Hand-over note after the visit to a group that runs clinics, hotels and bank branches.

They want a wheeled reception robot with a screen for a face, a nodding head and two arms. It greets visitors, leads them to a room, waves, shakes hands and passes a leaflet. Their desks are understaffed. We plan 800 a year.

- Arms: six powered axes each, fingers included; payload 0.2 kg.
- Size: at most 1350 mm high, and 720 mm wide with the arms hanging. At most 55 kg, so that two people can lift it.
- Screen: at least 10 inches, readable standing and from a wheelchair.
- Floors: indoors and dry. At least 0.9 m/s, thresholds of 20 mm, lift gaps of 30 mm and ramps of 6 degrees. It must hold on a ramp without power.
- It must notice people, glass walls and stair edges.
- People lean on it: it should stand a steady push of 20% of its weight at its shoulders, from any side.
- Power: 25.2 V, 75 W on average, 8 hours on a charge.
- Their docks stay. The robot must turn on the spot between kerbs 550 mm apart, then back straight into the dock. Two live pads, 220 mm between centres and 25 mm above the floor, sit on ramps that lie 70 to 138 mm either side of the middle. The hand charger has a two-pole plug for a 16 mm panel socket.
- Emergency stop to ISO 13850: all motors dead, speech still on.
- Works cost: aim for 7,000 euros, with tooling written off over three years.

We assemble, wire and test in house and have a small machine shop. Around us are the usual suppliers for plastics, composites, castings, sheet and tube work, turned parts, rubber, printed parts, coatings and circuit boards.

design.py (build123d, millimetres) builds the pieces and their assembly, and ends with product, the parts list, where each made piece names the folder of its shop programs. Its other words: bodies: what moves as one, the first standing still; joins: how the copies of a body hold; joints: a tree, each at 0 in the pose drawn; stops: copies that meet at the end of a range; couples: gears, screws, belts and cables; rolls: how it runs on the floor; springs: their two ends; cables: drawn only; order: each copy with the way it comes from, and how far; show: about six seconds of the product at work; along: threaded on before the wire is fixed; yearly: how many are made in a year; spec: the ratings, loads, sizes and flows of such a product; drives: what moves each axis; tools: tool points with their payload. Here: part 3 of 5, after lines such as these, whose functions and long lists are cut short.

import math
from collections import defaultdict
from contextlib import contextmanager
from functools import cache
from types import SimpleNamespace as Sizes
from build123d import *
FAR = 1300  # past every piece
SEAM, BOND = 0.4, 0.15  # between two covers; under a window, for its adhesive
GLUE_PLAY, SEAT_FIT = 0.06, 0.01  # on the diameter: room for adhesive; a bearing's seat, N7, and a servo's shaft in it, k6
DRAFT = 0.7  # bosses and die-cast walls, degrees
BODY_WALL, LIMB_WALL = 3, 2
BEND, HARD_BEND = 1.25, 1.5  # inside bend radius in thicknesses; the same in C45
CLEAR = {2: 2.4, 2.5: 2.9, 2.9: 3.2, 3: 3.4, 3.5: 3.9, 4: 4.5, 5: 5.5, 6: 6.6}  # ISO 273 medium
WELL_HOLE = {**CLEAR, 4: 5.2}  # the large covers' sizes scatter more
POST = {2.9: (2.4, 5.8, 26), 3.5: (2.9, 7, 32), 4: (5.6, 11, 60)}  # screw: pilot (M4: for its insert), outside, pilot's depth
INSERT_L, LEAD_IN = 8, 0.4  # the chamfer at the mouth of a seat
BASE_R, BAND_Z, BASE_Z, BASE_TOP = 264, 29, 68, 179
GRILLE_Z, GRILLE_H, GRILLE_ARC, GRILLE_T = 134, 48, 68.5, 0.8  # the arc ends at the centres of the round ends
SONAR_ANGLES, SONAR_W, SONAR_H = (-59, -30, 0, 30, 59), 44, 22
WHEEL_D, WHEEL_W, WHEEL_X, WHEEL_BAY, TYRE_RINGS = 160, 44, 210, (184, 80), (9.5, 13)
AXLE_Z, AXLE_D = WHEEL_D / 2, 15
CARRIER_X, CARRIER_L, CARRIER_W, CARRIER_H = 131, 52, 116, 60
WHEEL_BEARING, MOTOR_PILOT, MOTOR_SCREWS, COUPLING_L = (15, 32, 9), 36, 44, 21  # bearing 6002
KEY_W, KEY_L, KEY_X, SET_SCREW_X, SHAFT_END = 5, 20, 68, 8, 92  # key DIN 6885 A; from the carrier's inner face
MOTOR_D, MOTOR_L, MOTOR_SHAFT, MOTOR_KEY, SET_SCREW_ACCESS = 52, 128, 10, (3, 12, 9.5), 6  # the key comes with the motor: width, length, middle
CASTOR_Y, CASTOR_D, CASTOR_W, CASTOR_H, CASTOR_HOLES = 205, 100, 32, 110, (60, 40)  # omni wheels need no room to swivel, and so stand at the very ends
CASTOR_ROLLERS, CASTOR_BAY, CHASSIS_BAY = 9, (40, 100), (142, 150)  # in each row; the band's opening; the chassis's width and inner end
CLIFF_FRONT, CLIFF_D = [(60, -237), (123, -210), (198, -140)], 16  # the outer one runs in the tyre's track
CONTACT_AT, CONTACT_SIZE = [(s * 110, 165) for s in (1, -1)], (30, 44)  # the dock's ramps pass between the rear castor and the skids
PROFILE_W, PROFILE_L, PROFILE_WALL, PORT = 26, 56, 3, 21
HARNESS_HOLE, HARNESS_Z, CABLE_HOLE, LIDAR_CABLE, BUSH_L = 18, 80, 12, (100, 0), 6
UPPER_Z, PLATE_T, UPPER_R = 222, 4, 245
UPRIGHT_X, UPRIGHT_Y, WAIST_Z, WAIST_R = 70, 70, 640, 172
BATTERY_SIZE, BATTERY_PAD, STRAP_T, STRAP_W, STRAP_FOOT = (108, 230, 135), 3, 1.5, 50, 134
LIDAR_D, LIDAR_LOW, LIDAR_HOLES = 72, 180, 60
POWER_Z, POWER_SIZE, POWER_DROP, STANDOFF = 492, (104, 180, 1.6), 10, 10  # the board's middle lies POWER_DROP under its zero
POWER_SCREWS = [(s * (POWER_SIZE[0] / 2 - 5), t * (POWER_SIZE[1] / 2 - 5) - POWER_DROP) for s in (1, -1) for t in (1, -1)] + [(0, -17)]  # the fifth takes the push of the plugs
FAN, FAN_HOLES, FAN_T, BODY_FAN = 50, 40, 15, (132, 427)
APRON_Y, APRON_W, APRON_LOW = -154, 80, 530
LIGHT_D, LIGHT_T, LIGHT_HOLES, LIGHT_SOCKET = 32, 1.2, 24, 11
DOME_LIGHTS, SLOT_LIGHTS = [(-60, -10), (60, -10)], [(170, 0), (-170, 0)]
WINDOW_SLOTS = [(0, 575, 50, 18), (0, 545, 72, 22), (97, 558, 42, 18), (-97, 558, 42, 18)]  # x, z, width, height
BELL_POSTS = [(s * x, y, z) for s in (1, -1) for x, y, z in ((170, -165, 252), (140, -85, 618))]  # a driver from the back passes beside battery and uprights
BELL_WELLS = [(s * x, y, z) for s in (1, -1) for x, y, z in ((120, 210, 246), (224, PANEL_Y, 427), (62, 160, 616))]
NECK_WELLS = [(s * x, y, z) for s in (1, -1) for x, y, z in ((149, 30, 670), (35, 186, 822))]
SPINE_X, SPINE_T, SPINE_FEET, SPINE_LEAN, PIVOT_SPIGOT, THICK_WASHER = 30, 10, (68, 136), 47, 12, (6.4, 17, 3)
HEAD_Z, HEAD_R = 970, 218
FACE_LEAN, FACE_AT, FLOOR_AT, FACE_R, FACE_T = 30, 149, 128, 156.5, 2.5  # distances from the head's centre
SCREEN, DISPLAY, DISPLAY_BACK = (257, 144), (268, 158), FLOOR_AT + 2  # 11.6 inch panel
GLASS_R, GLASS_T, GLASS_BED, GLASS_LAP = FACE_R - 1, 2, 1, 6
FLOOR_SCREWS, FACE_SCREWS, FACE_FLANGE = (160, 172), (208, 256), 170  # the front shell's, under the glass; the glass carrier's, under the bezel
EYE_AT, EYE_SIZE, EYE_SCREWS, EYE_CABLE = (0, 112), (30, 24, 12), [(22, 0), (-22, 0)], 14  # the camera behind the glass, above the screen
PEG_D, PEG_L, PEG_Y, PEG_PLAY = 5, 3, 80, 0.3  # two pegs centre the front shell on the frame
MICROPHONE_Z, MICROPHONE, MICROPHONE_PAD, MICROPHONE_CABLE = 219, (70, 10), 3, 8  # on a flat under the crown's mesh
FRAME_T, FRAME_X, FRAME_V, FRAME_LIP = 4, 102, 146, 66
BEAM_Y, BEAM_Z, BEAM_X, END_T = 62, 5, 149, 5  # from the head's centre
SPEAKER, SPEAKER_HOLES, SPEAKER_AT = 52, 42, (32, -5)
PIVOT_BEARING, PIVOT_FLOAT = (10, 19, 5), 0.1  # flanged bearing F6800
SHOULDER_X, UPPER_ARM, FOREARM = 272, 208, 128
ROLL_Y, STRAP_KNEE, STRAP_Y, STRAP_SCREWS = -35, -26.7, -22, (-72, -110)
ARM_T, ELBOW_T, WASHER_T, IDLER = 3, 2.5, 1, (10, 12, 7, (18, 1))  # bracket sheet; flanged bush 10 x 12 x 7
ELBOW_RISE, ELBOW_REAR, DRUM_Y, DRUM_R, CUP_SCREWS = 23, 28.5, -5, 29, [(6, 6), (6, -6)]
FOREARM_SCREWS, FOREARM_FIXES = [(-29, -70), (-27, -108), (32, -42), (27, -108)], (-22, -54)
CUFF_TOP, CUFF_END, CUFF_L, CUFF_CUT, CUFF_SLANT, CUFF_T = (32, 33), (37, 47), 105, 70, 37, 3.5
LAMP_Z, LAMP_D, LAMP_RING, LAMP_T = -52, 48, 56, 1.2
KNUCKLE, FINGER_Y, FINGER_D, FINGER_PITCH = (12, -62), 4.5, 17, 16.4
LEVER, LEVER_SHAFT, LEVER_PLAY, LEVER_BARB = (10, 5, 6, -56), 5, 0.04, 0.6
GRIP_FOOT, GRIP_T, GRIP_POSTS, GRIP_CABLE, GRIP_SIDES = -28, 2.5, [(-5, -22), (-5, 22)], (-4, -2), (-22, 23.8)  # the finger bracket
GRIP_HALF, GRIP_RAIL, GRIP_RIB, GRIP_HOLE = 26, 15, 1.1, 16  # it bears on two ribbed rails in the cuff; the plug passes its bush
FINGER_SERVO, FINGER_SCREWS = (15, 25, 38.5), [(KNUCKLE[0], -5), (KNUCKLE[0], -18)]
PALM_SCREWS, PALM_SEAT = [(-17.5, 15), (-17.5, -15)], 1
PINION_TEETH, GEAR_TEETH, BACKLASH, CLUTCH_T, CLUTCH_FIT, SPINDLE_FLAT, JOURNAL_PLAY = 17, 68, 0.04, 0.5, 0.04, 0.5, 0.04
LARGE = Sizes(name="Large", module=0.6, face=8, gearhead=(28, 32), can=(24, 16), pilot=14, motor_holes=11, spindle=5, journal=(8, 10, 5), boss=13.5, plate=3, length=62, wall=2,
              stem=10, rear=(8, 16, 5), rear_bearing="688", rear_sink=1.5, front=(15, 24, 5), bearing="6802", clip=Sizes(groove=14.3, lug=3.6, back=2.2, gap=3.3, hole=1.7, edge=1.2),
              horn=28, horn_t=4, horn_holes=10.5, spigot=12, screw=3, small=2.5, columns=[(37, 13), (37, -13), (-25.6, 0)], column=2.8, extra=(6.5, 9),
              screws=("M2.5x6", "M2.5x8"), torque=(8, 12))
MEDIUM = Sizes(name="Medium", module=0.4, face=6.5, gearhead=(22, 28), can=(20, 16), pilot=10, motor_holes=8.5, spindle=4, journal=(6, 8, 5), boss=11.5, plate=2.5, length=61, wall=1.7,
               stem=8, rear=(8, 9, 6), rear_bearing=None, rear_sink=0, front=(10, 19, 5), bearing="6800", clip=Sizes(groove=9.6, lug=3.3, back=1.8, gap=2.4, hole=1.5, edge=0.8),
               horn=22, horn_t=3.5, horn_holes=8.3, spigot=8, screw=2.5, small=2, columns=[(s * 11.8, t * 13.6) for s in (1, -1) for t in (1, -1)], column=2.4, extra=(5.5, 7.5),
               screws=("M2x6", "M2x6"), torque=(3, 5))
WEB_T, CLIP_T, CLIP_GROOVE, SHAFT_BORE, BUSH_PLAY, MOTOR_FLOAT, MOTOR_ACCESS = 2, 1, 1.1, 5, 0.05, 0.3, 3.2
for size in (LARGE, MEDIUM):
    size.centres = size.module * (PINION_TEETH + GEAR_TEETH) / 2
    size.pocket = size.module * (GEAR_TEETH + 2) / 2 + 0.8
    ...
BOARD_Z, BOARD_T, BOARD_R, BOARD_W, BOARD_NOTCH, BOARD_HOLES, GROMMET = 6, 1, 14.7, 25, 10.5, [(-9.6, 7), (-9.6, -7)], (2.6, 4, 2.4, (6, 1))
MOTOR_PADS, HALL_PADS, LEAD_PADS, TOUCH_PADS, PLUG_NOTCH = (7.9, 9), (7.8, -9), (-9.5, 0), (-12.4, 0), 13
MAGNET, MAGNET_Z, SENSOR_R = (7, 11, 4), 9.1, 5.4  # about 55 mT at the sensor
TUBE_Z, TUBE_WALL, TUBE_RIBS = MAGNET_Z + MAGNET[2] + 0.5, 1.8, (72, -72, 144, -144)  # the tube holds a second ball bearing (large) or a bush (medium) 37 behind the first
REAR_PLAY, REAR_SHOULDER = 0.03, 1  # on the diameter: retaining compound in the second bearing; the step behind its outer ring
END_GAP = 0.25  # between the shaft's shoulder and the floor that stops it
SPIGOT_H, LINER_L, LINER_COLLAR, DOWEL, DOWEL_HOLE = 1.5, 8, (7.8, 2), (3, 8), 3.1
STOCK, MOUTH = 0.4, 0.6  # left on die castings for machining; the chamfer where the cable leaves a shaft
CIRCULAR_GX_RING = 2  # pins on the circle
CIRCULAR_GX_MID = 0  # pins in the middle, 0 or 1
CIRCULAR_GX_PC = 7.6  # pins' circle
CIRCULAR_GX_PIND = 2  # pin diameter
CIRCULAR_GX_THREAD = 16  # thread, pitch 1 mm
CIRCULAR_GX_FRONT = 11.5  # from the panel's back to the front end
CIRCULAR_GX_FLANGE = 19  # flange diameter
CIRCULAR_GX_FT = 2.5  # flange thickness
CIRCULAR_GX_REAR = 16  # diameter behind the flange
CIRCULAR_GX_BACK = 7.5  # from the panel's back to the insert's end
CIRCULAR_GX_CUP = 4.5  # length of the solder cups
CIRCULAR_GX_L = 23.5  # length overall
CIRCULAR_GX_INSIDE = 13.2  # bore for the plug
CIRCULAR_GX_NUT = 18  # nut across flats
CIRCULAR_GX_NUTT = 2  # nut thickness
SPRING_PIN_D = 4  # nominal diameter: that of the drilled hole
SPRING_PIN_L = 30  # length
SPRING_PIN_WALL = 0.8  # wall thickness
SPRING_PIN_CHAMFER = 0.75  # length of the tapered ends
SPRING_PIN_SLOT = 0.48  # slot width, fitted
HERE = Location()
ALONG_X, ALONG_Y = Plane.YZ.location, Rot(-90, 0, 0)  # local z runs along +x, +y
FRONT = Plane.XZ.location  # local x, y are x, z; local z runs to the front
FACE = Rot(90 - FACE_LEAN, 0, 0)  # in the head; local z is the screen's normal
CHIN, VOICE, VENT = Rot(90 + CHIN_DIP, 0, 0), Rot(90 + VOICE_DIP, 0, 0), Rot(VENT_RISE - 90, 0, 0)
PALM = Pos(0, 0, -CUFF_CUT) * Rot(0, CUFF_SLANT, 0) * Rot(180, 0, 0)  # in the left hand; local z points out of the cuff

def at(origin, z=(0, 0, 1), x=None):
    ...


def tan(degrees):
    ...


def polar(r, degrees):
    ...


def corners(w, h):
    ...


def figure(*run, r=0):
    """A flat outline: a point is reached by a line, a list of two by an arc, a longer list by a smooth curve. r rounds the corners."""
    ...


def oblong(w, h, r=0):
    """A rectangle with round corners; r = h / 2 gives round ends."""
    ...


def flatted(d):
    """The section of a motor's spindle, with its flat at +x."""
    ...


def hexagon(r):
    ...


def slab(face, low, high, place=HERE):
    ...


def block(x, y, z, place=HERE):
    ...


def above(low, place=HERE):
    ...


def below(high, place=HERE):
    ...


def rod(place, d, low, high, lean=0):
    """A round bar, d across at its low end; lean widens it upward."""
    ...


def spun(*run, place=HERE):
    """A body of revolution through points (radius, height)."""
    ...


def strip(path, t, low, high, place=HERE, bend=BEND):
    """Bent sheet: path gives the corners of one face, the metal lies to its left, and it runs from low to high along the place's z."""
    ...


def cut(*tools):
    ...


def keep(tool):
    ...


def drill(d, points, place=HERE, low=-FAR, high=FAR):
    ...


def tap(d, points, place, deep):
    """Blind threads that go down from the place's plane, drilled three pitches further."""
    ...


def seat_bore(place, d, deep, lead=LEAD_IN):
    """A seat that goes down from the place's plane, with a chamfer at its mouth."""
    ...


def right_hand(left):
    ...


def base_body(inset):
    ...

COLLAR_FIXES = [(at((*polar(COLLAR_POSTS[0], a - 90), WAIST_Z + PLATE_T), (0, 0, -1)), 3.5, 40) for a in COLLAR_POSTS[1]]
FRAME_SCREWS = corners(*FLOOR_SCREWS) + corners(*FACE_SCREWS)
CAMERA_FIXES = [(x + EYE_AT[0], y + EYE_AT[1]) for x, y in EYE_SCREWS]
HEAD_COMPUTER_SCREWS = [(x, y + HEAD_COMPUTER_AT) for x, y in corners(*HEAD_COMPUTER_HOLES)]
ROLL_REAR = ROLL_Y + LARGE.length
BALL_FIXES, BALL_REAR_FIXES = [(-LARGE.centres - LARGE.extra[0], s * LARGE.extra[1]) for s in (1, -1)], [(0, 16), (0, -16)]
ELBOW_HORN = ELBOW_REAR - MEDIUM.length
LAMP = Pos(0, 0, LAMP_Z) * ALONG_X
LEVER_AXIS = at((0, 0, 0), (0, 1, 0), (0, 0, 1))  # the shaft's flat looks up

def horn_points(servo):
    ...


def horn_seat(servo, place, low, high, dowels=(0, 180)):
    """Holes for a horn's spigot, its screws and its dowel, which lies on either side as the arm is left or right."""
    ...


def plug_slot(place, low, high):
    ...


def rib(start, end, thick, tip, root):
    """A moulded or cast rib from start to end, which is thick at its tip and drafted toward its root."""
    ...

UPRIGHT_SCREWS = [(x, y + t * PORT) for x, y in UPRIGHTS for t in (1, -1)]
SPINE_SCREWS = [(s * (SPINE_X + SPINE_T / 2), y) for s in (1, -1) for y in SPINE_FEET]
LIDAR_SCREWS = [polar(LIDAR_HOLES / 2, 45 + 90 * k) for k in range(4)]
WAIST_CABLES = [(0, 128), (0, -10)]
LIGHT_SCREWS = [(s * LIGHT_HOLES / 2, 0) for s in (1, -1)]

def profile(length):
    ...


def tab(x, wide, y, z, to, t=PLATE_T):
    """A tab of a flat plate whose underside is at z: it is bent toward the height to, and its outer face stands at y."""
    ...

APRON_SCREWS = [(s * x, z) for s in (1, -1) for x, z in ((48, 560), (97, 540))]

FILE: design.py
def make_waist_plate():
    reach, front, rear, sides = PLATE_T * (1 + BEND) + 1, BELL_POSTS[1::2], BELL_WELLS[2::3], NECK_WELLS[::2]
    (x, y, _), (a, b, _) = sides[0], front[0]
    edge = [(a - 16, APRON_Y + reach), (a - 16, b + reach), (FAR, b + reach), (FAR, y - reach), (x - 14, y - reach), (x - 14, rear[0][1] - reach)]
    with BuildPart() as plate:
        with BuildSketch(Plane.XY.offset(WAIST_Z)):
            Circle(WAIST_R)
            add(figure(*edge, *((-u, v) for u, v in edge[::-1])), mode=Mode.INTERSECT)
            with Locations(WAIST_CABLES[0]):
                RectangleRounded(36, 22, 6, mode=Mode.SUBTRACT)
        extrude(amount=PLATE_T)
        add(tab(0, 2 * APRON_W, APRON_Y, WAIST_Z, APRON_LOW))
        wing = [(APRON_W, APRON_LOW), (112, APRON_LOW), (112, 575), (APRON_W, 600)]
        add(slab(figure(*wing, *((-u, v) for u, v in wing[::-1])), -APRON_Y - PLATE_T, -APRON_Y, FRONT))
        add([tab(u, 22, v, WAIST_Z, w - 10) for u, v, w in front + rear])
        add([tab(u - math.copysign(1, u), 18, v, WAIST_Z, w + 8) for u, v, w in sides])
        drill(CLEAR[6], UPRIGHT_SCREWS + SPINE_SCREWS, low=WAIST_Z - 1)
        drill(CLEAR[3.5], [(p.position.X, p.position.Y) for p, _, _ in COLLAR_FIXES], low=WAIST_Z - 1)
        drill(4.2, [(u + a, v + b) for u, v in DOME_LIGHTS for a, b in LIGHT_SCREWS], low=WAIST_Z - 1)  # clinched standoffs M3
        drill(CABLE_HOLE, WAIST_CABLES[1:], low=WAIST_Z - 1)
        drill(WELL_HOLE[4], [(u, w) for u, _, w in front], FRONT, 50)
        drill(CLEAR[3], APRON_SCREWS, FRONT, 100)
        drill(14, [(0, 560), (97, 558), (-97, 558)], FRONT, 100)
        drill(4, [(u, w) for u, _, w in rear], FRONT, -FAR, -140)
        drill(4, [(u, w) for u, _, w in sides], FRONT, -40, 0)
    return plate.part


# ---------------------------------------------------------------- spine, shoulder beam and head frame
NOD_SERVO = at((-SPINE_X - SPINE_T, 0, 0), (-1, 0, 0), (0, *polar(1, SPINE_LEAN - 90)))
BEAM_SEAT, BEAM_SCREWS = BEAM_Z - PROFILE_W / 2, (BEAM_Y - 8, BEAM_Y + 8)


def on_spine(points):
    """Points of the head servo's back, in the plane of y and z."""
    return [((NOD_SERVO * Pos(*p)).position.Y, (NOD_SERVO * Pos(*p)).position.Z + HEAD_Z) for p in points]


def spine_plate():
    """In the plane of y and z."""
    foot, seat, (_, pad, screw) = WAIST_Z + PLATE_T, HEAD_Z + BEAM_SEAT, NECK_WELLS[1]
    with BuildPart() as plate:
        extrude(figure((55, foot), (149, foot), (157, 690), (157, 745), (pad, screw - 10), (pad, screw + 10), (82, 936), (82, seat), (32, seat), (32, HEAD_Z + 22), (10, HEAD_Z + 33),
                       (-24, HEAD_Z + 33), (-33, HEAD_Z + 15), (-33, HEAD_Z - 16), (147, 803), (136, 781), (115, 760), (115, 672), (55, 660), r=3), SPINE_T)
        tap(6, [(y, -SPINE_T / 2) for y in SPINE_FEET[:1]], at((0, foot, 0), (0, -1, 0), (1, 0, 0)) * Pos(0, SPINE_T), 10)
        tap(6, [(y, -SPINE_T / 2) for y in SPINE_FEET[1:]], at((0, foot, 0), (0, -1, 0), (1, 0, 0)) * Pos(0, SPINE_T), 14)
        tap(5, [(y, -SPINE_T / 2) for y in BEAM_SCREWS], at((0, seat, 0), (0, 1, 0), (1, 0, 0)), 11)
        tap(4, [(0, 0)], at((pad, screw, SPINE_T / 2), (1, 0, 0)), 9)
    return plate.part


def make_left_spine_plate():
    with BuildPart() as plate:
        add(spine_plate())
        drill(PIVOT_SPIGOT, [(0, HEAD_Z)])
        drill(9, on_spine(LARGE.columns))  # the driver reaches the head servo's screws through these
    return plate.part


def make_right_spine_plate():
    with BuildPart() as plate:
        add(spine_plate())
        drill(CLEAR[LARGE.screw], on_spine(LARGE.columns))
        drill(LARGE.tail, on_spine([(LARGE.centres, 0)]))
    return plate.part


def make_shoulder_beam():
    with BuildPart() as beam:
        add(profile(2 * BEAM_X))
        screws = [(y - BEAM_Y, BEAM_X + s * (SPINE_X + SPINE_T / 2)) for y in BEAM_SCREWS for s in (1, -1)]
        drill(CLEAR[5], screws, ALONG_X, low=0)
        drill(10, screws, ALONG_X, high=0)  # the screws' heads pass the upper wall
    return beam.part


def make_beam_end_plate():
    """In the plane of y and z, from the shoulder axis; the servo's motor hangs down."""
    rear = BEAM_Y + PROFILE_L / 2 + 3
    with BuildPart() as plate:
        extrude(figure((-26, 20), (-10, 33), (20, 33), (rear, BEAM_Z + 13), (rear, BEAM_Z - 13), (20, -45), (-19, -45), (-26, -26), r=6), END_T)
        lid_holes(LARGE, Rot(0, 0, -90), -1, END_T + 1)
        drill(CLEAR[6], [(BEAM_Y + s * PORT, BEAM_Z) for s in (1, -1)])
    return plate.part


def make_head_pivot():
    r, long = PIVOT_BEARING[0] / 2, FRAME_X + FRAME_T + 1 - SPINE_X - SPINE_T
    shoulder, spigot, end = long - PIVOT_BEARING[2], PIVOT_SPIGOT / 2 - 0.02, 2 - SPINE_T
    with BuildPart() as pivot:
        add(spun((CLEAR[6] / 2, end), (spigot - LEAD_IN, end), (spigot, end + LEAD_IN), (spigot, 0), (8.5, 0), (9, 0.5), (9, shoulder - 6),
                 (6.3, shoulder - 2), (6.3, shoulder), (r, shoulder), (r, long - 0.2), (r - 0.3, long + PIVOT_FLOAT), (CLEAR[6] / 2, long + PIVOT_FLOAT)))
    return pivot.part


FRAME_TOP = FLOOR_AT - BODY_WALL
CHIN_FLANGE, CROWN_FLANGE = at((0, -FRAME_V, 0), (0, -1, 0), (1, 0, 0)), at((0, FRAME_V, 0), (0, 1, 0), (-1, 0, 0))  # outer faces; local y is the distance from the centre
SPEAKERS = [(s * SPEAKER_AT[0], SPEAKER_AT[1]) for s in (1, -1)]
CAMERA_AT, CAMERA_SCREWS, CROWN_CABLE, HEAD_FAN = (0, 76), [(22, 0), (-22, 0)], (0, 60), (0, 6)


def make_head_frame():
    """In the frame FACE: a tray behind the screen, with two cheeks on the nodding axis."""
    t, reach = FRAME_T, FRAME_T * (1 + BEND) + 1
    x, v = FRAME_X + t, FRAME_V
    ear = [(x - reach, 100), (FACE_SCREWS[0] / 2 + 8, 118), (FACE_SCREWS[0] / 2 + 8, v - reach - 6), (FACE_SCREWS[0] / 2 + 2, v - reach)]
    side = [*((a, -b) for a, b in ear[::-1]), *ear]
    cheek = figure((-62, FRAME_TOP - reach), (-62, FRAME_TOP - 22), polar(22, 200), [(0, -22), polar(22, -20)], (62, FRAME_TOP - 22), (62, FRAME_TOP - reach))
    with BuildPart() as frame:
        add(slab(figure(*side, *((-a, b) for a, b in side[::-1])), FRAME_TOP - t, FRAME_TOP))
        add(strip([(x, FRAME_TOP - reach), (x, FRAME_TOP), (-x, FRAME_TOP), (-x, FRAME_TOP - reach)], t, -62, 62, FRONT))
        add([slab(cheek, low, low + t, ALONG_X) for low in (FRAME_X, -x)])
        add(strip([(v, -24), (v, FRAME_TOP), (-v, FRAME_TOP), (-v, -36)], t, -FRAME_LIP, FRAME_LIP, ALONG_X))
        cut(slab(oblong(120, 60, 8), 100, FAR))
        drill(4, FRAME_SCREWS, low=100)
        for y, long in ((PEG_Y, 6.4), (-PEG_Y, 8)):  # the pegs lean as the shell comes on
            cut(slab(Pos(0, y + 0.3) * Rot(0, 0, 90) * oblong(long, PEG_D + PEG_PLAY, (PEG_D + PEG_PLAY) / 2), 100, FAR))
        drill(3, HEAD_COMPUTER_SCREWS + CAMERA_FIXES, low=100)
        drill(CABLE_HOLE, [EYE_AT], low=100)
        cut(seat_bore(ALONG_X * Pos(0, 0, x), PIVOT_BEARING[1] - SEAT_FIT, t))
        horn_seat(LARGE, ALONG_X, -FAR, 0, [0])
        drill(SPEAKER - 8, SPEAKERS, CHIN_FLANGE, -5, 5)
        drill(3, [(a + c, b + d) for a, b in SPEAKERS for c, d in corners(SPEAKER_HOLES, SPEAKER_HOLES)[::3]], CHIN_FLANGE, -5, 5)
        drill(CLEAR[3], CAMERA_SCREWS, CHIN_FLANGE * Pos(*CAMERA_AT), -5, 5)
        drill(12, [CAMERA_AT], CHIN_FLANGE, -5, 5)
        drill(CABLE_HOLE, [CROWN_CABLE], CROWN_FLANGE, -5, 5)
        drill(FAN - 4, [HEAD_FAN], CROWN_FLANGE, -5, 5)
        drill(3, corners(FAN_HOLES, FAN_HOLES)[::3], CROWN_FLANGE * Pos(*HEAD_FAN), -5, 5)
    return frame.part


# ---------------------------------------------------------------- arm brackets
PITCH_HORN = BEAM_X + END_T + LARGE.length - SHOULDER_X
TWIST_REAR, WRIST_REAR = ELBOW_RISE - UPPER_ARM + MEDIUM.length, MEDIUM.length - FOREARM


def servo_lid(servo):
    """The outline that closes a servo's back."""
    with BuildSketch() as lid:
        Circle(servo.pocket + servo.wall)
        with Locations((servo.centres, 0)):
            Circle(servo.bay + servo.wall)
        with Locations(*servo.columns):
            Circle(servo.column + 1.2)
    return lid.face()


def lid_holes(servo, place, low, high):
    """For a servo's back screws, and for its motor's end."""
    drill(CLEAR[servo.screw], servo.columns, place, low, high)
    drill(servo.tail, [(servo.centres, 0)], place, low, high)


def make_shoulder_bracket():
    half, rear = LARGE.horn / 2 + 4, ROLL_REAR + ARM_T
    lid = at((0, ROLL_REAR, 0), (0, 1, 0), (-1, 0, 0))
    with BuildPart() as bracket:
        add(strip([(0, rear), (PITCH_HORN, rear), (PITCH_HORN, 0)], ARM_T, -half, half, bend=HARD_BEND))
        add(rod(ALONG_X, 2 * half, PITCH_HORN, PITCH_HORN + ARM_T))
        add(slab(servo_lid(LARGE), 0, ARM_T, lid))
        horn_seat(LARGE, ALONG_X, PITCH_HORN - 1, PITCH_HORN + 5, (90, -90))
        lid_holes(LARGE, lid, -1, 5)
        drill(IDLER[1], [(0, 0)], lid, -1, 5)
        drill(2.5, BALL_REAR_FIXES, lid, -1, 5)
    return bracket.part


def make_upper_arm_strap():
    knee = STRAP_KNEE + ROLL_Y - STRAP_Y
    web = [(12, knee - 8), (21, knee - 24), (21, TWIST_REAR + 8)]
    foot = [(21, STRAP_Y + 5), (21, 13), (15, 19), (-15, 19), (-21, 13), (-21, STRAP_Y + 5)]
    with BuildPart() as strap:
        add(strip([(0, TWIST_REAR + ARM_T), (STRAP_Y, TWIST_REAR + ARM_T), (STRAP_Y, knee), (ROLL_Y, STRAP_KNEE), (ROLL_Y, 0)], ARM_T, -12, 12, ALONG_X, HARD_BEND))
        add(strip([(STRAP_Y + 5, TWIST_REAR + ARM_T), (STRAP_Y, TWIST_REAR + ARM_T), (STRAP_Y, TWIST_REAR + 9)], ARM_T, -21, 21, ALONG_X, HARD_BEND))
        add(rod(FRONT, LARGE.horn + 2, -ROLL_Y, ARM_T - ROLL_Y))
        add(slab(figure(*web, *((-x, z) for x, z in web[::-1])), -STRAP_Y, ARM_T - STRAP_Y, FRONT))
        add(slab(figure(*foot), TWIST_REAR, TWIST_REAR + ARM_T))
        horn_seat(LARGE, FRONT, 30, 40)
        drill(3, [(0, z) for z in STRAP_SCREWS], FRONT)
        drill(CLEAR[MEDIUM.screw], MEDIUM.columns, high=TWIST_REAR + 5)
        drill(MEDIUM.tail, [(MEDIUM.centres, 0), (-MEDIUM.centres, 0)], high=TWIST_REAR + 5)  # for either arm
    return strap.part


@cache
def make_left_elbow_bracket():
    outer, lid = ELBOW_REAR + ELBOW_T, at((ELBOW_REAR, 0, 0), (1, 0, 0), (0, -1, 0))
    with BuildPart() as bracket:
        add(strip([(outer, 0), (outer, ELBOW_RISE), (0, ELBOW_RISE)], ELBOW_T, -11, 11, FRONT, HARD_BEND))
        add(rod(HERE, MEDIUM.horn + 2, ELBOW_RISE - ELBOW_T, ELBOW_RISE) & block((-20, 20), (-11, 11), (0, 30)))
        add(slab(servo_lid(MEDIUM), 0, ELBOW_T, lid) & below(ELBOW_RISE - ELBOW_T * (1 + HARD_BEND) - 0.3))
        horn_seat(MEDIUM, HERE, ELBOW_RISE - 3, 30, [180])
        cut(block((0, 16), (-2, 2), (ELBOW_RISE - 3, 30)))  # the bus lead lies in this slot, and its plug passes it
        lid_holes(MEDIUM, lid, -0.1, 5)
        drill(2.5, CUP_SCREWS, ALONG_X, 0)
    return bracket.part


def make_right_elbow_bracket():
    return right_hand(make_left_elbow_bracket())


def make_forearm_bracket():
    with BuildPart() as bracket:
        add(strip([(ELBOW_HORN - ELBOW_T, 0), (ELBOW_HORN - ELBOW_T, WRIST_REAR), (0, WRIST_REAR)], ELBOW_T, -11, 11, FRONT, HARD_BEND))
        add(rod(ALONG_X, MEDIUM.horn + 5, ELBOW_HORN - ELBOW_T, ELBOW_HORN))
        add(slab(servo_lid(MEDIUM), WRIST_REAR, WRIST_REAR + ELBOW_T))
        horn_seat(MEDIUM, ALONG_X, -40, -20)
        plug_slot(ALONG_X * Pos(0, -4), -40, -20)
        drill(2.5, [(0, z) for z in FOREARM_FIXES], ALONG_X)
        lid_holes(MEDIUM, Pos(0, 0, WRIST_REAR), -1, 5)
    return bracket.part


@cache
def make_left_finger_bracket():
    """In the left hand. It carries the finger servo under it, the light board on its outer side and the palm on two tabs."""
    (inner, outer), low, reach = GRIP_SIDES, GRIP_FOOT - GRIP_T, GRIP_T * (1 + BEND) + 0.5
    (u, v), seat = PALM_SCREWS[0], PALM * Pos(0, 0, PALM_SEAT)
    tip = (seat * Pos(u + 4.5, 0)).position
    knee = tip.Z + (tip.X - inner) * tan(CUFF_SLANT)
    with BuildPart() as bracket:
        add(block((inner + reach, outer - reach), (-GRIP_HALF, GRIP_HALF), (low, GRIP_FOOT)))
        add([strip([(inner + reach, GRIP_FOOT), (inner, GRIP_FOOT), (inner, knee), (tip.X, tip.Z)], GRIP_T, s * v - 5, s * v + 5, FRONT) for s in (1, -1)])
        add(strip([(outer, LAMP_Z), (outer, GRIP_FOOT), (outer - reach, GRIP_FOOT)], GRIP_T, -17, -6, FRONT))
        add(slab(oblong(34, 11), outer - GRIP_T, outer, LAMP))
        drill(CLEAR[2.9], GRIP_POSTS, low=low - 1)
        drill(CLEAR[2.5], FINGER_SCREWS, low=low - 1)
        drill(GRIP_HOLE, [GRIP_CABLE], low=low - 1)
        drill(2.5, LIGHT_SCREWS, LAMP, 0)
        drill(2.5, PALM_SCREWS, seat, -GRIP_T - 1, 1)
    return bracket.part


def make_right_finger_bracket():
    return right_hand(make_left_finger_bracket())


def make_wrist_washer():
    with BuildPart() as washer:
        with BuildSketch():
            Circle(MEDIUM.horn / 2 + 1)
        extrude(amount=WASHER_T)
        horn_seat(MEDIUM, HERE, -1, 5, [0])
        plug_slot(HERE, -1, 5)
    return washer.part


# ---------------------------------------------------------------- servo modules: z runs from the back to the horn, the motor lies at +x
def servo_rounds(servo):
    """Gear drum, motor drum and screw columns: centre, and radius at the case's front face."""
    return [((0, 0), servo.pocket + servo.wall), ((servo.centres, 0), servo.bay + servo.wall), *((c, servo.column) for c in servo.columns)]


def servo_outside(servo, low, high):
    """Drafted toward the horn."""
    cones = [rod(Pos(*c) * Rot(180, 0, 0), 2 * (r + (servo.case_z - high) * tan(0.6)), -high, -low, 0.6) for c, r in servo_rounds(servo)]
    return cones[0].fuse(*cones[1:])


def bearing_tube(servo):
    """It stands on the web, and ribs tie it to the wall and to the board's posts."""
    web = servo.web_z + 1
    ribs = [rib((0, 0), polar(servo.pocket + 1, a), 1.3, TUBE_Z + 0.5, web) for a in TUBE_RIBS]
    if servo.rear_bearing:  # the wide tube stands so near the posts that it is joined to them
        ribs += [rib((0.7 * p[0], 0.7 * p[1]), p, 3.8, TUBE_Z + 0.3, web) for p in BOARD_HOLES]
    else:
        ribs.append(rod(HERE, servo.front[0] + 4.5, web - 4, web, 5))
    return rod(HERE, servo.rear[1] + 2 * TUBE_WALL, TUBE_Z, web, DRAFT).fuse(*ribs)


def servo_rooms(servo):
    """As cast: the room for motor and board behind the web, the one for the gears before it, and the hole through the tube."""
    back, rounds = Rot(180, 0, 0), [((0, 0), servo.pocket), ((servo.centres, 0), servo.bay)]
    drum, bay = (rod(Pos(*c) * back, 2 * r, STOCK - servo.web_z, 1, 0.55) for c, r in rounds)
    posts = [rod(Pos(*p), 4.2, BOARD_Z + BOARD_T, servo.web_z + 1, DRAFT) for p in BOARD_HOLES]
    if servo is MEDIUM:  # its posts stand so near the wall that they are joined to it
        posts += [rib(p, (1.3 * p[0], 1.3 * p[1]), 3.8, BOARD_Z + BOARD_T + 0.5, servo.web_z + 1) for p in BOARD_HOLES]
    gears = [rod(Pos(*c), 2 * r - 0.3 - 2 * STOCK * (c == (0, 0)), servo.floor_z, servo.case_z + 1, 1) for c, r in rounds]
    hole = rod(back, servo.stem - 1.2, -servo.floor_z - 0.1, 1 - TUBE_Z, 1)
    if servo.rear_bearing:
        hole += rod(HERE, servo.rear[1] - REAR_SHOULDER, TUBE_Z - 1, servo.web_z - 3, -2)
    return drum.cut(bearing_tube(servo), *posts).fuse(bay), gears[0].fuse(gears[1]), hole


def cable_notches():
    return Solid.make_loft([Pos(0, 0, z) * oblong(w, 80).outer_wire() for z, w in ((-1, PLUG_NOTCH + 0.5), (BOARD_Z + 4, PLUG_NOTCH))], ruled=True)


def case_casting(servo):
    with BuildPart() as casting:
        add(servo_outside(servo, 0, servo.case_z + STOCK))
        cut(*servo_rooms(servo), cable_notches())
    return casting.part


def clip_room(servo):
    """The recess in the web in which the circlip turns: diameter and floor."""
    return servo.clip.groove + 2 * servo.clip.lug + 1, servo.gear_z - CLIP_GROOVE - 0.2


def servo_case(servo):
    with BuildPart() as case:
        add(case_casting(servo))
        cut(above(servo.case_z), seat_bore(Pos(0, 0, servo.case_z), 2 * servo.pocket, servo.case_z - servo.floor_z, 0.3))
        drill(clip_room(servo)[0], [(0, 0)], low=clip_room(servo)[1])
        drill(servo.front[0] + 0.6, [(0, 0)], low=servo.foot_z - END_GAP)  # a hard push on the horn ends on this floor
        drill(servo.stem + 0.3, [(0, 0)])
        cut(seat_bore(Pos(0, 0, TUBE_Z) * Rot(180, 0, 0), *servo.rear_seat, 0.3))
        drill(servo.pilot + 2 * MOTOR_FLOAT, [(servo.centres, 0)])
        drill(CLEAR[servo.small], servo.motor_screws, low=servo.web_z - 1, high=servo.floor_z + 1)
        tap(servo.small, servo.columns, Pos(0, 0, servo.case_z), servo.cover_taps)
        tap(servo.screw, servo.columns, Rot(180, 0, 0), servo.back_taps)
        tap(2, BOARD_HOLES, Pos(0, 0, BOARD_Z + BOARD_T) * Rot(180, 0, 0), 4.5)
    return case.part


def journal_boss(servo, play=0):
    """It runs from the cover's nose out round the pinion's bush."""
    wide = servo.boss + 2 * play
    return Pos(servo.centres / 2, 0) * oblong(servo.centres + wide, wide, wide / 2)


def cover_casting(servo):
    with BuildPart() as casting:
        add(servo_outside(servo, servo.case_z - STOCK, servo.cover_z))
        add(rod(HERE, 2 * servo.pocket + 2 * STOCK, servo.seat_z, servo.case_z, 2))
        add(rod(Rot(180, 0, 0), servo.front[1] + 4, -servo.nose_z, -servo.case_z, 3))
        add(Solid.extrude_taper(Pos(0, 0, servo.cover_z) * journal_boss(servo), (0, 0, servo.nose_z - servo.cover_z), 3))
        cut(rod(Rot(180, 0, 0), servo.front[1] - 3 - 2 * STOCK, -servo.nose_z - 1, -servo.seat_z + 1, 2))
    return casting.part


def servo_cover(servo):
    _, seat, wide = servo.front
    with BuildPart() as cover:
        add(cover_casting(servo))
        cut(below(servo.case_z) - rod(HERE, 2 * servo.pocket - 0.04, 0, FAR))
        cut(seat_bore(Pos(0, 0, servo.seat_z) * Rot(180, 0, 0), seat - SEAT_FIT, wide))
        drill(seat - 2.5, [(0, 0)])
        drill(servo.journal[1], [(servo.centres, 0)])
        drill(CLEAR[servo.small], servo.columns)
        drill(MOTOR_ACCESS, servo.motor_screws)  # the motor floats until the journal has centred it; then its screws are tightened through these
        drill(2.5, [(servo.centres + servo.extra[0], s * servo.extra[1]) for s in (1, -1)])  # for a link's cover
    return cover.part


def shaft_blank(servo):
    """Hollow for the bus lead, and of a steel that leaves the magnet's field alone."""
    bore, neck, rear, front, seat = SHAFT_BORE / 2, (MAGNET[0] - GLUE_PLAY) / 2, (servo.stem - BUSH_PLAY) / 2, (servo.front[0] + SEAT_FIT) / 2, MAGNET_Z + MAGNET[2]
    foot, stop, under, top = servo.foot_z, servo.seat_z + servo.front[2], servo.length - servo.horn_t, servo.length
    journal, step = (servo.rear[0] - REAR_PLAY) / 2, TUBE_Z + servo.rear_seat[1] + 1
    tail = [(journal - 0.3, seat), (journal, seat + 0.3), (journal, step), (rear, step + 1)] if servo.rear_bearing else [(rear - 0.3, seat), (rear, seat + 0.3)]
    return spun((bore, MAGNET_Z), (neck - 0.3, MAGNET_Z), (neck, MAGNET_Z + 0.3), (neck, seat), *tail, (rear, foot), (front - 0.3, foot), (front, foot + 0.3),
                (front, stop), (front + 1.3, stop), (front + 1.3, under), (servo.horn / 2, under), (servo.horn / 2, top),
                (servo.spigot / 2, top), (servo.spigot / 2, top + SPIGOT_H - 0.3), (servo.spigot / 2 - 0.3, top + SPIGOT_H), (bore + MOUTH, top + SPIGOT_H), (bore, top + SPIGOT_H - MOUTH))


def servo_shaft(servo):
    """Its horn has four threads and a dowel round a centring spigot. The circlip in its groove holds it against a pull."""
    under = servo.length - servo.horn_t - 0.1
    with BuildPart() as shaft:
        add(shaft_blank(servo))
        cut(Pos(0, 0, servo.gear_z - CLIP_GROOVE) * make_ring(servo.clip.groove, servo.horn, CLIP_GROOVE))
        drill(servo.screw, horn_points(servo), low=under)
        drill(DOWEL[0] - 2 * SEAT_FIT, [(servo.horn_holes, 0)], low=under)
    return shaft.part


def involute_gear(module, teeth):
    """20 degrees of pressure angle; a tooth points along +x."""
    pitch, pressure = module * teeth / 2, math.radians(20)
    base, root, tip = pitch * math.cos(pressure), pitch - 1.25 * module, pitch + module
    involute = lambda a: math.tan(a) - a
    half = lambda r: math.degrees(math.pi / (2 * teeth) - BACKLASH / (2 * pitch) + involute(pressure) - involute(math.acos(min(base / r, 1))))
    start, run = max(base, root), []
    for k in range(teeth):
        flank = lambda r, side: polar(r, 360 * k / teeth + side * half(r))
        run += [flank(root, -1), flank(start, -1), [flank(pitch, -1), flank(tip, -1)], flank(tip, 1), [flank(pitch, 1), flank(start, 1)], flank(root, 1)]
    return figure(*run)


def servo_gear(servo):
    bore = servo.front[0] + 2 * CLUTCH_T
    with BuildPart() as gear:
        extrude(involute_gear(servo.module, GEAR_TEETH), servo.face)
        add(rod(HERE, servo.front[0] + 2.8, servo.face, servo.face + 0.5))
        cut(seat_bore(Pos(0, 0, servo.face + 0.5), bore - CLUTCH_FIT, FAR, 0.3))
    return gear.part


def servo_pinion(servo):
    """The flat of the motor's spindle drives it, and retaining compound holds it there. Its ground journal runs in a bush in the cover, and spares the spindle the teeth's force."""
    r, long = (servo.journal[0] - JOURNAL_PLAY) / 2, servo.pinion_l
    with BuildPart() as pinion:
        extrude(involute_gear(servo.module, PINION_TEETH), servo.face)
        add(spun((0, servo.face), (r, servo.face), (r, long - 0.3), (r - 0.3, long), (0, long)))
        extrude(flatted(servo.spindle + GLUE_PLAY), long, mode=Mode.SUBTRACT)
    return pinion.part


def make_large_servo_case():
    return servo_case(LARGE)


def make_large_servo_cover():
    return servo_cover(LARGE)


def make_large_servo_shaft():
    return servo_shaft(LARGE)


def make_large_servo_gear():
    return servo_gear(LARGE)


def make_large_servo_pinion():
    return servo_pinion(LARGE)


def make_medium_servo_case():
    return servo_case(MEDIUM)


def make_medium_servo_cover():
    return servo_cover(MEDIUM)


def make_medium_servo_shaft():
    return servo_shaft(MEDIUM)


def make_medium_servo_gear():
    return servo_gear(MEDIUM)


def make_medium_servo_pinion():
    return servo_pinion(MEDIUM)


# ---------------------------------------------------------------- circuit boards
def make_servo_board():
    with BuildPart() as board:
        with BuildSketch():
            Circle(BOARD_R)
            Rectangle(2 * BOARD_R, BOARD_W, mode=Mode.INTERSECT)
            with Locations((MEDIUM.centres, 0)):
                Circle(BOARD_NOTCH, mode=Mode.SUBTRACT)
        extrude(amount=BOARD_T)
        drill(2.2, BOARD_HOLES)
        drill(GROMMET[1], [(0, 0)])
    return board.part


def make_power_board():
    with BuildPart() as board:
        extrude(Pos(0, -POWER_DROP) * oblong(*POWER_SIZE[:2]), POWER_SIZE[2])
        drill(3.2, POWER_SCREWS)
    return board.part


def make_light_board():
    with BuildPart() as board:
        with BuildSketch():
            Circle(LIGHT_D / 2)
        extrude(amount=LIGHT_T)
        drill(3.2, LIGHT_SCREWS)
    return board.part


HEADS = {"ISO4762": {6: (10, 6), 5: (8.5, 5)}, "ISO7380": {2.5: (4.7, 1.4), 3: (5.7, 1.65), 4: (7.6, 2.2), 6: (10.5, 3.3)},
         "ISO7045": {2: (4, 1.6)}, "TAPPING": {2.9: (5.5, 2.4), 3.5: (6.6, 2.9)}}
SCREWS = {f"{'ST' if standard == 'TAPPING' else 'M'}{d}x{length}": (standard, d, length) for standard, d, lengths in (
    ("ISO4762", 6, (90,)), ("ISO4762", 5, (12, 16)), ("ISO7380", 6, (12, 16)), ("ISO7380", 4, (6, 8, 10)), ("ISO7380", 3, (5, 6, 8, 10, 16, 20)),
    ("ISO7380", 2.5, (5, 6, 8)), ("ISO7045", 2, (5, 6)), ("TAPPING", 2.9, (9.5,)), ("TAPPING", 3.5, (13,))) for length in lengths}


def make_screw(name):
    standard, d, length = SCREWS[name]
    across, high = HEADS[standard][d]
    r, point = across / 2, (0.8 * d, 0.1 * d) if standard == "TAPPING" else (0.12 * d, 0.38 * d)
    crown = [(r, high)] if standard == "ISO4762" else [(r, 0.15 * high), [(0.75 * r, 0.68 * high), (0.42 * r, high)]]
    with BuildPart() as screw:
        add(spun((0, -length), (point[1], -length), (d / 2, point[0] - length), (d / 2, 0), (r, 0), *crown, (0, high)))
        if standard in ("ISO4762", "ISO7380"):
            cut(slab(hexagon(0.36 * d), 0.4 * high, high))
        else:
            cut(*(block((-0.42 * d, 0.42 * d), (-0.1 * d, 0.1 * d), (0.45 * high, high), Rot(0, 0, turn)) for turn in (0, 90)))
    return screw.part


def make_ring(bore, outside, long, flange=None):
    """Bearing rings, bushes, washers, magnets and spacers; a flange (across, thick) lies at the top."""
    with BuildPart() as ring:
        with BuildSketch():
            Circle(outside / 2)
        extrude(amount=long)
        if flange:
            add(rod(HERE, flange[0], long - flange[1], long))
        Hole(bore / 2)
    return ring.part


def make_cable_bush(hole):
    """Its collar lies on z = 0."""
    with BuildPart() as bush:
        add(rod(HERE, hole, -BUSH_L, 0))
        add(rod(HERE, hole + 3, 0, 1.2))
        drill(hole - 2, [(0, 0)])
    return bush.part


def make_lock_nut():
    with BuildPart() as nut:
        extrude(hexagon(5 / math.cos(math.pi / 6)), 5.2)
        add(rod(HERE, 9.6, 5.2, 7))
        drill(6, [(0, 0)])
    return nut.part


def make_insert():
    with BuildPart() as insert:
        add(rod(HERE, POST[4][0], -INSERT_L, 0))
        drill(4, [(0, 0)])
    return insert.part


def make_shaft_liner():
    """It is slit, and goes over the lead; its collar lies on the shaft's spigot."""
    with BuildPart() as liner:
        add(make_ring(SHAFT_BORE - 1, SHAFT_BORE - GLUE_PLAY, LINER_L + LINER_COLLAR[1], LINER_COLLAR))
        cut(block((0, FAR), (-0.15, 0.15), (-1, FAR)), seat_bore(Pos(0, 0, LINER_L + LINER_COLLAR[1]), SHAFT_BORE - 1, 2, 1))
    return liner.part


def make_dowel():
    with BuildPart() as dowel:
        add(rod(HERE, DOWEL[0], 0, DOWEL[1]))
        chamfer(dowel.edges().filter_by(GeomType.CIRCLE), 0.3)
    return dowel.part


def make_circlip(servo):
    """DIN 471, as it sits in its groove."""
    clip, inner = servo.clip, servo.clip.groove / 2
    across = clip.gap / 2 + clip.hole
    down = math.sqrt((inner + clip.lug - clip.hole) ** 2 - across ** 2)
    with BuildPart() as ring:
        with BuildSketch():
            with Locations((0, 0.2 * clip.back)):
                Circle(inner + 0.8 * clip.back)
            with Locations((-across, -0.6 * inner), (across, -0.6 * inner)):
                Rectangle(2 * clip.hole, inner + clip.lug, align=(Align.CENTER, Align.MAX))
            Circle(inner + clip.lug, mode=Mode.INTERSECT)
            Circle(inner, mode=Mode.SUBTRACT)
            Rectangle(clip.gap, inner + 2 * clip.lug, align=(Align.CENTER, Align.MAX), mode=Mode.SUBTRACT)
            with Locations((-across, -down), (across, -down)):
                Circle(clip.hole / 2, mode=Mode.SUBTRACT)
        extrude(amount=CLIP_T)
    return ring.part


def make_clutch_ring(servo):
    return make_ring(servo.front[0] - CLUTCH_FIT, servo.front[0] + 2 * CLUTCH_T, servo.face)


def make_bearing_ring(sizes, outer, flange=None):
    bore, outside, wide = sizes
    race = bore + 0.32 * (outside - bore)
    return make_ring(race + 0.1, outside, wide, flange) if outer else make_ring(bore, race, wide)


def make_box_unit(size, ears=None, hole=4, r=3):
    """A boxed unit on z = 0, with a flange that has holes at ears."""
    with BuildPart() as unit:
        extrude(oblong(size[0], size[1], r), size[2])
        if ears:
            extrude(oblong(2 * max(abs(x) for x, _ in ears) + 12, size[1], r), 2)
            drill(CLEAR[hole], ears)
    return unit.part

def make_servo_motor(servo):
    """A flat brushless motor behind a planetary head of three stages."""
    (head, head_l), (can, can_l), face = servo.gearhead, servo.can, servo.web_z - STOCK
    joint, end = servo.web_z - head_l, servo.web_z - head_l - can_l
    with BuildPart() as motor:
        add(spun((0, end), (can / 2 - 3.5, end), (can / 2 - 3.5, end + 1), (can / 2 - 0.5, end + 1), (can / 2, end + 1.5), (can / 2, joint), (head / 2 - 0.5, joint), (head / 2, joint + 0.5),
                 (head / 2, face), (servo.pilot / 2, face), (servo.pilot / 2, face + WEB_T), (0, face + WEB_T)))
        drill(servo.spindle, [(0, 0)], low=servo.web_z - 6)
        drill(servo.small, [(0, y) for _, y in servo.motor_screws], low=servo.web_z - 5)
    return motor.part


def make_servo_spindle(servo):
    with BuildPart() as spindle:
        add(rod(HERE, servo.spindle, servo.web_z - 6, servo.gear_z))
        add(slab(flatted(servo.spindle), servo.gear_z, servo.gear_z + servo.face))
    return spindle.part


def make_wheel_motor():
    """Its flange lies on z = 0; gearhead, motor, brake and encoder follow behind it."""
    r = MOTOR_D / 2
    with BuildPart() as motor:
        add(spun((0, -MOTOR_L), (r - 3, -MOTOR_L), (r - 1, 2 - MOTOR_L), (r - 1, -100), (r, -100), (r, -48), (r - 1, -48), (r - 1, -8), (MOTOR_PILOT / 2 - 0.02, -8), (MOTOR_PILOT / 2 - 0.02, 2), (0, 2)))
        add(slab(oblong(MOTOR_D + 2, MOTOR_D + 2, 5), -8, 0))
        drill(CLEAR[5], corners(MOTOR_SCREWS, MOTOR_SCREWS), low=-9)
        drill(MOTOR_SHAFT, [(0, 0)], low=-12)
    return motor.part


def make_wheel_motor_shaft():
    wide, long, middle = MOTOR_KEY
    with BuildPart() as shaft:
        add(rod(HERE, MOTOR_SHAFT, -12, COUPLING_L - 5))
        add(slab(Pos(0, middle) * Rot(0, 0, 90) * oblong(long, wide, wide / 2), MOTOR_SHAFT / 2 - 0.6 * wide, MOTOR_SHAFT / 2 + 0.4 * wide, ALONG_X))
    return shaft.part


def make_drive_wheel():
    """Along z, from the carrier's inner face."""
    r, mid, half = WHEEL_D / 2, WHEEL_X - CARRIER_X, WHEEL_W / 2
    low, high, bore = mid - half, mid + half, AXLE_D / 2 + 0.01
    with BuildPart() as wheel:
        add(spun((bore, CARRIER_L), (10, CARRIER_L), (10, low), (17, low), (17, mid - 4), (r - 24, mid - 4), (r - 22, low + 2), (r - 16, low + 2), (r - 16, low), (r - 9, low), [(r - 2.6, low + 2.6), (r, low + 9)],
                 (r, high - 9), [(r - 2.6, high - 2.6), (r - 9, high)], (r - 16, high), (r - 16, high - 2), (r - 22, high - 2), (r - 24, mid + 4), (17, mid + 4), (17, SHAFT_END + 0.5), (bore, SHAFT_END + 0.5)))
        cut(block((0, AXLE_D / 2 + 2.3), (-KEY_W / 2, KEY_W / 2), (0, FAR)))
        cut(*(Pos(0, 0, high - 0.8) * make_ring(2 * (r - less) - 1.5, 2 * (r - less), 1) for less in TYRE_RINGS))
    return wheel.part


def make_parallel_key():
    with BuildPart() as key:
        extrude(oblong(KEY_L, KEY_W, KEY_W / 2), KEY_W)
    return key.part


def make_set_screw():
    with BuildPart() as screw:
        add(spun((0, -6), (1.8, -6), (2.5, -5.3), (2.5, 0), (0, 0)))
        cut(slab(hexagon(1.45), -2.5, 0))
    return screw.part


def make_castor_fork():
    """The plate's top is z = 0."""
    axle, half = CASTOR_D / 2 - CASTOR_H, CASTOR_W / 2 + 1
    leg = figure((-25, -2.5), (-9, axle - 8), (9, axle - 8), (25, -2.5))
    with BuildPart() as fork:
        add(slab(oblong(CASTOR_HOLES[0] + 14, CASTOR_HOLES[1] + 14, 6), -2.5, 0))
        add([slab(leg, low, low + 2.5, ALONG_X) for low in (half, -half - 2.5)])
        add(rod(Pos(0, 0, axle) * ALONG_X, 8, -half, half))
        drill(CLEAR[6], corners(*CASTOR_HOLES))
    return fork.part


def make_castor_wheel():
    r, half = CASTOR_D / 2, CASTOR_W / 2
    row = half / 2 - 0.25
    with BuildPart() as wheel:
        add(spun((4.05, -half - 0.8), (9, -half - 0.8), (12, 3 - half), (r - 2 * row - 2, 3 - half), (r - 2 * row, -half), (r - row, -half), [(r, row - half), (r - row, 2 * row - half)],
                 (r - row, half - 2 * row), [(r, half - row), (r - row, half)], (r - 2 * row, half), (r - 2 * row - 2, half - 3), (12, half - 3), (9, half + 0.8), (4.05, half + 0.8)))
        cut(*(block((r - row - 1, r + 1), (-2, 2), (0, s * CASTOR_W), Rot(0, 0, (k + s / 4) * 360 / CASTOR_ROLLERS)) for s in (1, -1) for k in range(CASTOR_ROLLERS)))
    return wheel.part


def make_cliff_sensor():
    with BuildPart() as sensor:
        add(spun((0, -9), (CLIFF_D / 2 - 2, -9), (CLIFF_D / 2, -7), (CLIFF_D / 2, 0), (CLIFF_D / 2 + 2.5, 0), (CLIFF_D / 2 + 2.5, 3), (5, 3), (5, 12), (0, 12)))
    return sensor.part


def make_charging_contact():
    with BuildPart() as contact:
        add(slab(oblong(*CONTACT_SIZE, 3), -9, 0))
        add(slab(figure((-16, -9), (-9, -13), (9, -13), (16, -9)), -9, 9, ALONG_X))
        drill(4, [(0, 14), (0, -14)], low=-8)
    return contact.part


def make_base_sonar():
    """Looks along -y through the base cover, on whose inside its rim is taped."""
    with BuildPart() as sonar:
        add(slab(Pos(0, GRILLE_Z) * oblong(SONAR_W + 8, SONAR_H + 8, 4), BASE_R - 18, BASE_R, FRONT))
        keep(base_body(BODY_WALL))
        drill(16, [(11, GRILLE_Z), (-11, GRILLE_Z)], FRONT, BASE_R - 6)
    return sonar.part


def make_lidar():
    """Hangs from z = 0."""
    r, low = LIDAR_D / 2, LIDAR_LOW - UPPER_Z
    with BuildPart() as lidar:
        add(spun((0, low), (r - 4, low), (r, low + 3), (r, low + 19), (r - 3, low + 19), (r - 3, low + 21), (r + 2, low + 21), (r + 2, 0), (0, 0)))
        drill(3, LIDAR_SCREWS, low=-7)
    return lidar.part


def make_battery():
    with BuildPart() as battery:
        extrude(oblong(*BATTERY_SIZE[:2], 6), BATTERY_SIZE[2])
    return battery.part


def make_depth_camera():
    """In the plane FRONT, on the apron."""
    with BuildPart() as camera:
        add(slab(Pos(0, 560) * oblong(112, 62, 5), 0, 34))
        add([slab(Pos(x, z) * oblong(w - 2, h - 2, h / 2 - 1), 34, long) for (x, z, w, h), long in zip(WINDOW_SLOTS, (48, 56))])
        drill(3, APRON_SCREWS[::2], high=7)
    return camera.part


def make_chest_sonar():
    """Stands on the apron; it is the same on both sides."""
    with BuildPart() as sonar:
        add(slab(Pos(0, -6) * oblong(30, 38, 3), 0, 12))
        add([rod(Pos(s * 8, 0), 14, 12, 23) for s in (1, -1)])
        drill(3, [(0, -18)], high=7)
    return sonar.part


def make_fan():
    with BuildPart() as fan:
        extrude(oblong(FAN, FAN, 4), FAN_T)
        cut(make_ring(22, FAN - 3, FAN_T).cut(*(block((0, FAN), (-3, 3), (0, 3), Rot(0, 0, 72 * k)) for k in range(5))))
        drill(CLEAR[3], corners(FAN_HOLES, FAN_HOLES))
    return fan.part


def make_loudspeaker():
    with BuildPart() as speaker:
        extrude(oblong(SPEAKER, SPEAKER, 5), 2)
        add(spun((0, 2), (24, 2), (24, 26), (22, 28), (0, 28)))
        cut(spun((0, 0), (22, 0), (8, 9), (0, 7)))
        drill(CLEAR[3], corners(SPEAKER_HOLES, SPEAKER_HOLES), high=3)
    return speaker.part


def make_microphone_array():
    with BuildPart() as array:
        add(rod(HERE, MICROPHONE[0], 0, MICROPHONE[1]))
        drill(2, [polar(24, 30 + 60 * k) for k in range(6)], low=MICROPHONE[1] - 2)
    return array.part


def make_microphone_pad():
    """Foam, adhesive on both faces: it keeps the shell's noise from the microphones."""
    return make_ring(MICROPHONE[0] - 30, MICROPHONE[0] - 4, MICROPHONE_PAD)


def make_glass_bed():
    """Foam, adhesive on both faces, between carrier and cover glass."""
    return make_ring(2 * (GLASS_R - GLASS_LAP), 2 * GLASS_R, GLASS_BED)


def make_cover_glass():
    with BuildPart() as glass:
        add(rod(HERE, 2 * GLASS_R, 0, GLASS_T))
        chamfer(glass.edges().filter_by(GeomType.CIRCLE), 0.3)
    return glass.part


def make_face_camera():
    """It stands on the front shell's floor, and its lens ends just behind the glass."""
    with BuildPart() as camera:
        add(make_box_unit(EYE_SIZE, EYE_SCREWS, 3))
        add(rod(HERE, 14, EYE_SIZE[2], FACE_AT - GLASS_T - FLOOR_AT - 0.5))
    return camera.part


def make_chin_camera():
    """Its foot lies on the head frame's chin flange, and it looks at the chin window."""
    look = (FACE * CHIN_FLANGE * Pos(*CAMERA_AT)).inverse() * CHIN
    with BuildPart() as camera:
        add(slab(oblong(56, 34, 3), 0, 9))
        add(rod(look, 26, 160, 195) & above(0))
        add(rod(look, 14, 195, HEAD_R - 4))
        drill(3, CAMERA_SCREWS, high=7)
    return camera.part


def make_display():
    """In the frame FACE. Clear adhesive bonds its whole face to the cover glass, and nothing else holds it."""
    with BuildPart() as display:
        add(slab(oblong(*DISPLAY, 4), DISPLAY_BACK, FACE_AT - 8))
        add(slab(oblong(*SCREEN, 1), FACE_AT - 8, FACE_AT - GLASS_T - BOND))
    return display.part


def make_panel_button(d, collar, deep):
    """Body of a panel button, whose collar seats on z = 0."""
    with BuildPart() as button:
        add(spun((0, -deep), (d / 2 - 0.5, -deep), (d / 2 - 0.5, -11), (d / 2, -10), (d / 2, 0), (collar / 2, 0), (collar / 2, 3), (collar / 2 - 2, 5), (0, 5)))
    return button.part


def make_circular_gx_shell():
    with BuildPart() as shell:
        with BuildSketch(Plane.XY.offset(-CIRCULAR_GX_BACK)):
            Circle(CIRCULAR_GX_REAR / 2)
        extrude(amount=CIRCULAR_GX_BACK)
        with BuildSketch(Plane.XY.offset(-CIRCULAR_GX_FT)):
            Circle(CIRCULAR_GX_FLANGE / 2)
        extrude(amount=CIRCULAR_GX_FT)
        with BuildSketch():
            Circle(CIRCULAR_GX_THREAD / 2)
        extrude(amount=CIRCULAR_GX_FRONT)
        chamfer(shell.faces().sort_by(Axis.Z)[-1].edges(), 0.4)
        Cylinder(CIRCULAR_GX_INSIDE / 2, 3 * CIRCULAR_GX_L, mode=Mode.SUBTRACT)
        with Locations((0, CIRCULAR_GX_INSIDE / 2, 0)):  # the slot for the plug's key
            Box(2.2, 1.2, CIRCULAR_GX_FRONT + 1, align=(Align.CENTER, Align.CENTER, Align.MIN), mode=Mode.SUBTRACT)
    return shell.part


def make_circular_gx_insert():
    with BuildPart() as insert:
        with Locations((0, 0, -CIRCULAR_GX_BACK)):
            Cylinder(CIRCULAR_GX_INSIDE / 2 - 0.03, CIRCULAR_GX_BACK + 1, align=(Align.CENTER, Align.CENTER, Align.MIN))
        with PolarLocations(CIRCULAR_GX_PC / 2, CIRCULAR_GX_RING, start_angle=90 + 180 / CIRCULAR_GX_RING):
            Cylinder(CIRCULAR_GX_PIND / 2 + 0.03, 3 * CIRCULAR_GX_L, mode=Mode.SUBTRACT)
        if CIRCULAR_GX_MID:
            Cylinder(CIRCULAR_GX_PIND / 2 + 0.03, 3 * CIRCULAR_GX_L, mode=Mode.SUBTRACT)
    return insert.part


def make_circular_gx_pins():
    with BuildPart() as pins:
        with BuildSketch(Plane.XY.offset(-CIRCULAR_GX_BACK - CIRCULAR_GX_CUP)) as ends:
            with PolarLocations(CIRCULAR_GX_PC / 2, CIRCULAR_GX_RING, start_angle=90 + 180 / CIRCULAR_GX_RING):
                Circle(CIRCULAR_GX_PIND / 2)
            if CIRCULAR_GX_MID:
                Circle(CIRCULAR_GX_PIND / 2)
        extrude(amount=CIRCULAR_GX_L - 2)
        chamfer(pins.faces().group_by(Axis.Z)[-1].edges(), 0.2 * CIRCULAR_GX_PIND)
        with BuildSketch(Plane.XY.offset(-CIRCULAR_GX_BACK - CIRCULAR_GX_CUP)):  # hollow ends for the solder
            with PolarLocations(CIRCULAR_GX_PC / 2, CIRCULAR_GX_RING, start_angle=90 + 180 / CIRCULAR_GX_RING):
                Circle(0.32 * CIRCULAR_GX_PIND)
            if CIRCULAR_GX_MID:
                Circle(0.32 * CIRCULAR_GX_PIND)
        extrude(amount=CIRCULAR_GX_CUP - 0.5, mode=Mode.SUBTRACT)
    return pins.part


def make_circular_gx_nut():
    with BuildPart() as nut:
        with BuildSketch(Plane.XY.offset(2)):
            RegularPolygon(CIRCULAR_GX_NUT / 2, 6, major_radius=False)
            Circle(CIRCULAR_GX_THREAD / 2 + 0.04, mode=Mode.SUBTRACT)
        extrude(amount=CIRCULAR_GX_NUTT)
    return nut.part


def make_spring_pin_pin():
    with BuildPart() as pin:
        with Locations((0, 0, -SPRING_PIN_L / 2)):
            Cylinder(SPRING_PIN_D / 2, SPRING_PIN_L)
            chamfer(pin.edges().filter_by(GeomType.CIRCLE), SPRING_PIN_CHAMFER, 0.5 * SPRING_PIN_WALL)
            Cylinder(SPRING_PIN_D / 2 - SPRING_PIN_WALL, SPRING_PIN_L, mode=Mode.SUBTRACT)
        with Locations((0, -SPRING_PIN_D / 2, -SPRING_PIN_L / 2)):
            Box(SPRING_PIN_SLOT, SPRING_PIN_D, SPRING_PIN_L, mode=Mode.SUBTRACT)
    return pin.part


def make_panel_nut(d):
    with BuildPart() as nut:
        extrude(hexagon(d / 2 + 3.5), 3)
        drill(d, [(0, 0)])
    return nut.part


def make_stop_head():
    with BuildPart() as head:
        add(spun((0, 5), (6, 5), (6, 13), (13, 13), (15, 15), (15, 23), [(9, 26), (0, 27)]))
    return head.part


def make_finger_servo():
    """In the hand, with the knuckle axis at x = 0."""
    (w, deep, high), side, top = FINGER_SERVO, FINGER_Y - LEVER[1] / 2 - 1, GRIP_FOOT - GRIP_T
    with BuildPart() as servo:
        add(slab(Pos(0, top - high / 2) * oblong(w, high, 1.5), -side, deep - side, FRONT))
        drill(2.5, [(0, y) for _, y in FINGER_SCREWS], low=top - 6)
        drill(LEVER_SHAFT, [(0, KNUCKLE[1])], FRONT, -side, 5 - side)
    return servo.part


def make_finger_spline():
    """The centre screw clamps the lever against the end of the flat."""
    half = LEVER[1] / 2
    with BuildPart() as spline:
        add(rod(LEVER_AXIS, LEVER_SHAFT, -half - 6, -half))
        add(slab(flatted(LEVER_SHAFT), -half, half - 0.2, LEVER_AXIS))
        drill(3, [(0, 0)], LEVER_AXIS, low=half - 6.2)
    return spline.part


# ---------------------------------------------------------------- fitting: each call names a copy, places it, and adds its step to the order
# Machine screws that clamp metal go in with medium thread lock; those that bear on a cover have a nylon patch.
PLACES, BODIES, STEPS = defaultdict(list), defaultdict(list, base=[]), [[]]
JOINS, JOINTS, COUPLES, DRIVES, SPRINGS, STOPS, TOOLS, WHEELS, CABLES = ([] for _ in range(9))
UP, DOWN, AHEAD, BEHIND, FLIP = (0, 0, 1), (0, 0, -1), (0, -1, 0), (0, 1, 0), Rot(180, 0, 0)
HEAD = Pos(0, 0, HEAD_Z)
SIDES, BOTH_WAYS = (("left", 1), ("right", -1)), (HERE, Rot(0, 0, 180))


def spot(place, *point):
    return list((place * Pos(*point)).position)


def way(place, along=UP):
    return list((place * Pos(*along)).position - place.position)


def sided(s, place=HERE):
    """The matching place on the right (s = -1), for a piece that is symmetric along its own y."""
    plane = Plane(place)
    return at(*(Vector(s * v.X, v.Y, v.Z) for v in (plane.origin, plane.z_dir, plane.x_dir)))


def named(piece, place, body, **joins):
    PLACES[piece].append(place)
    copy = f"{piece}-{len(PLACES[piece])}"
    BODIES[body].append(copy)
    JOINS.extend([copy, other, how] for how, others in joins.items() for other in ([others] if isinstance(others, str) else others))
    return copy
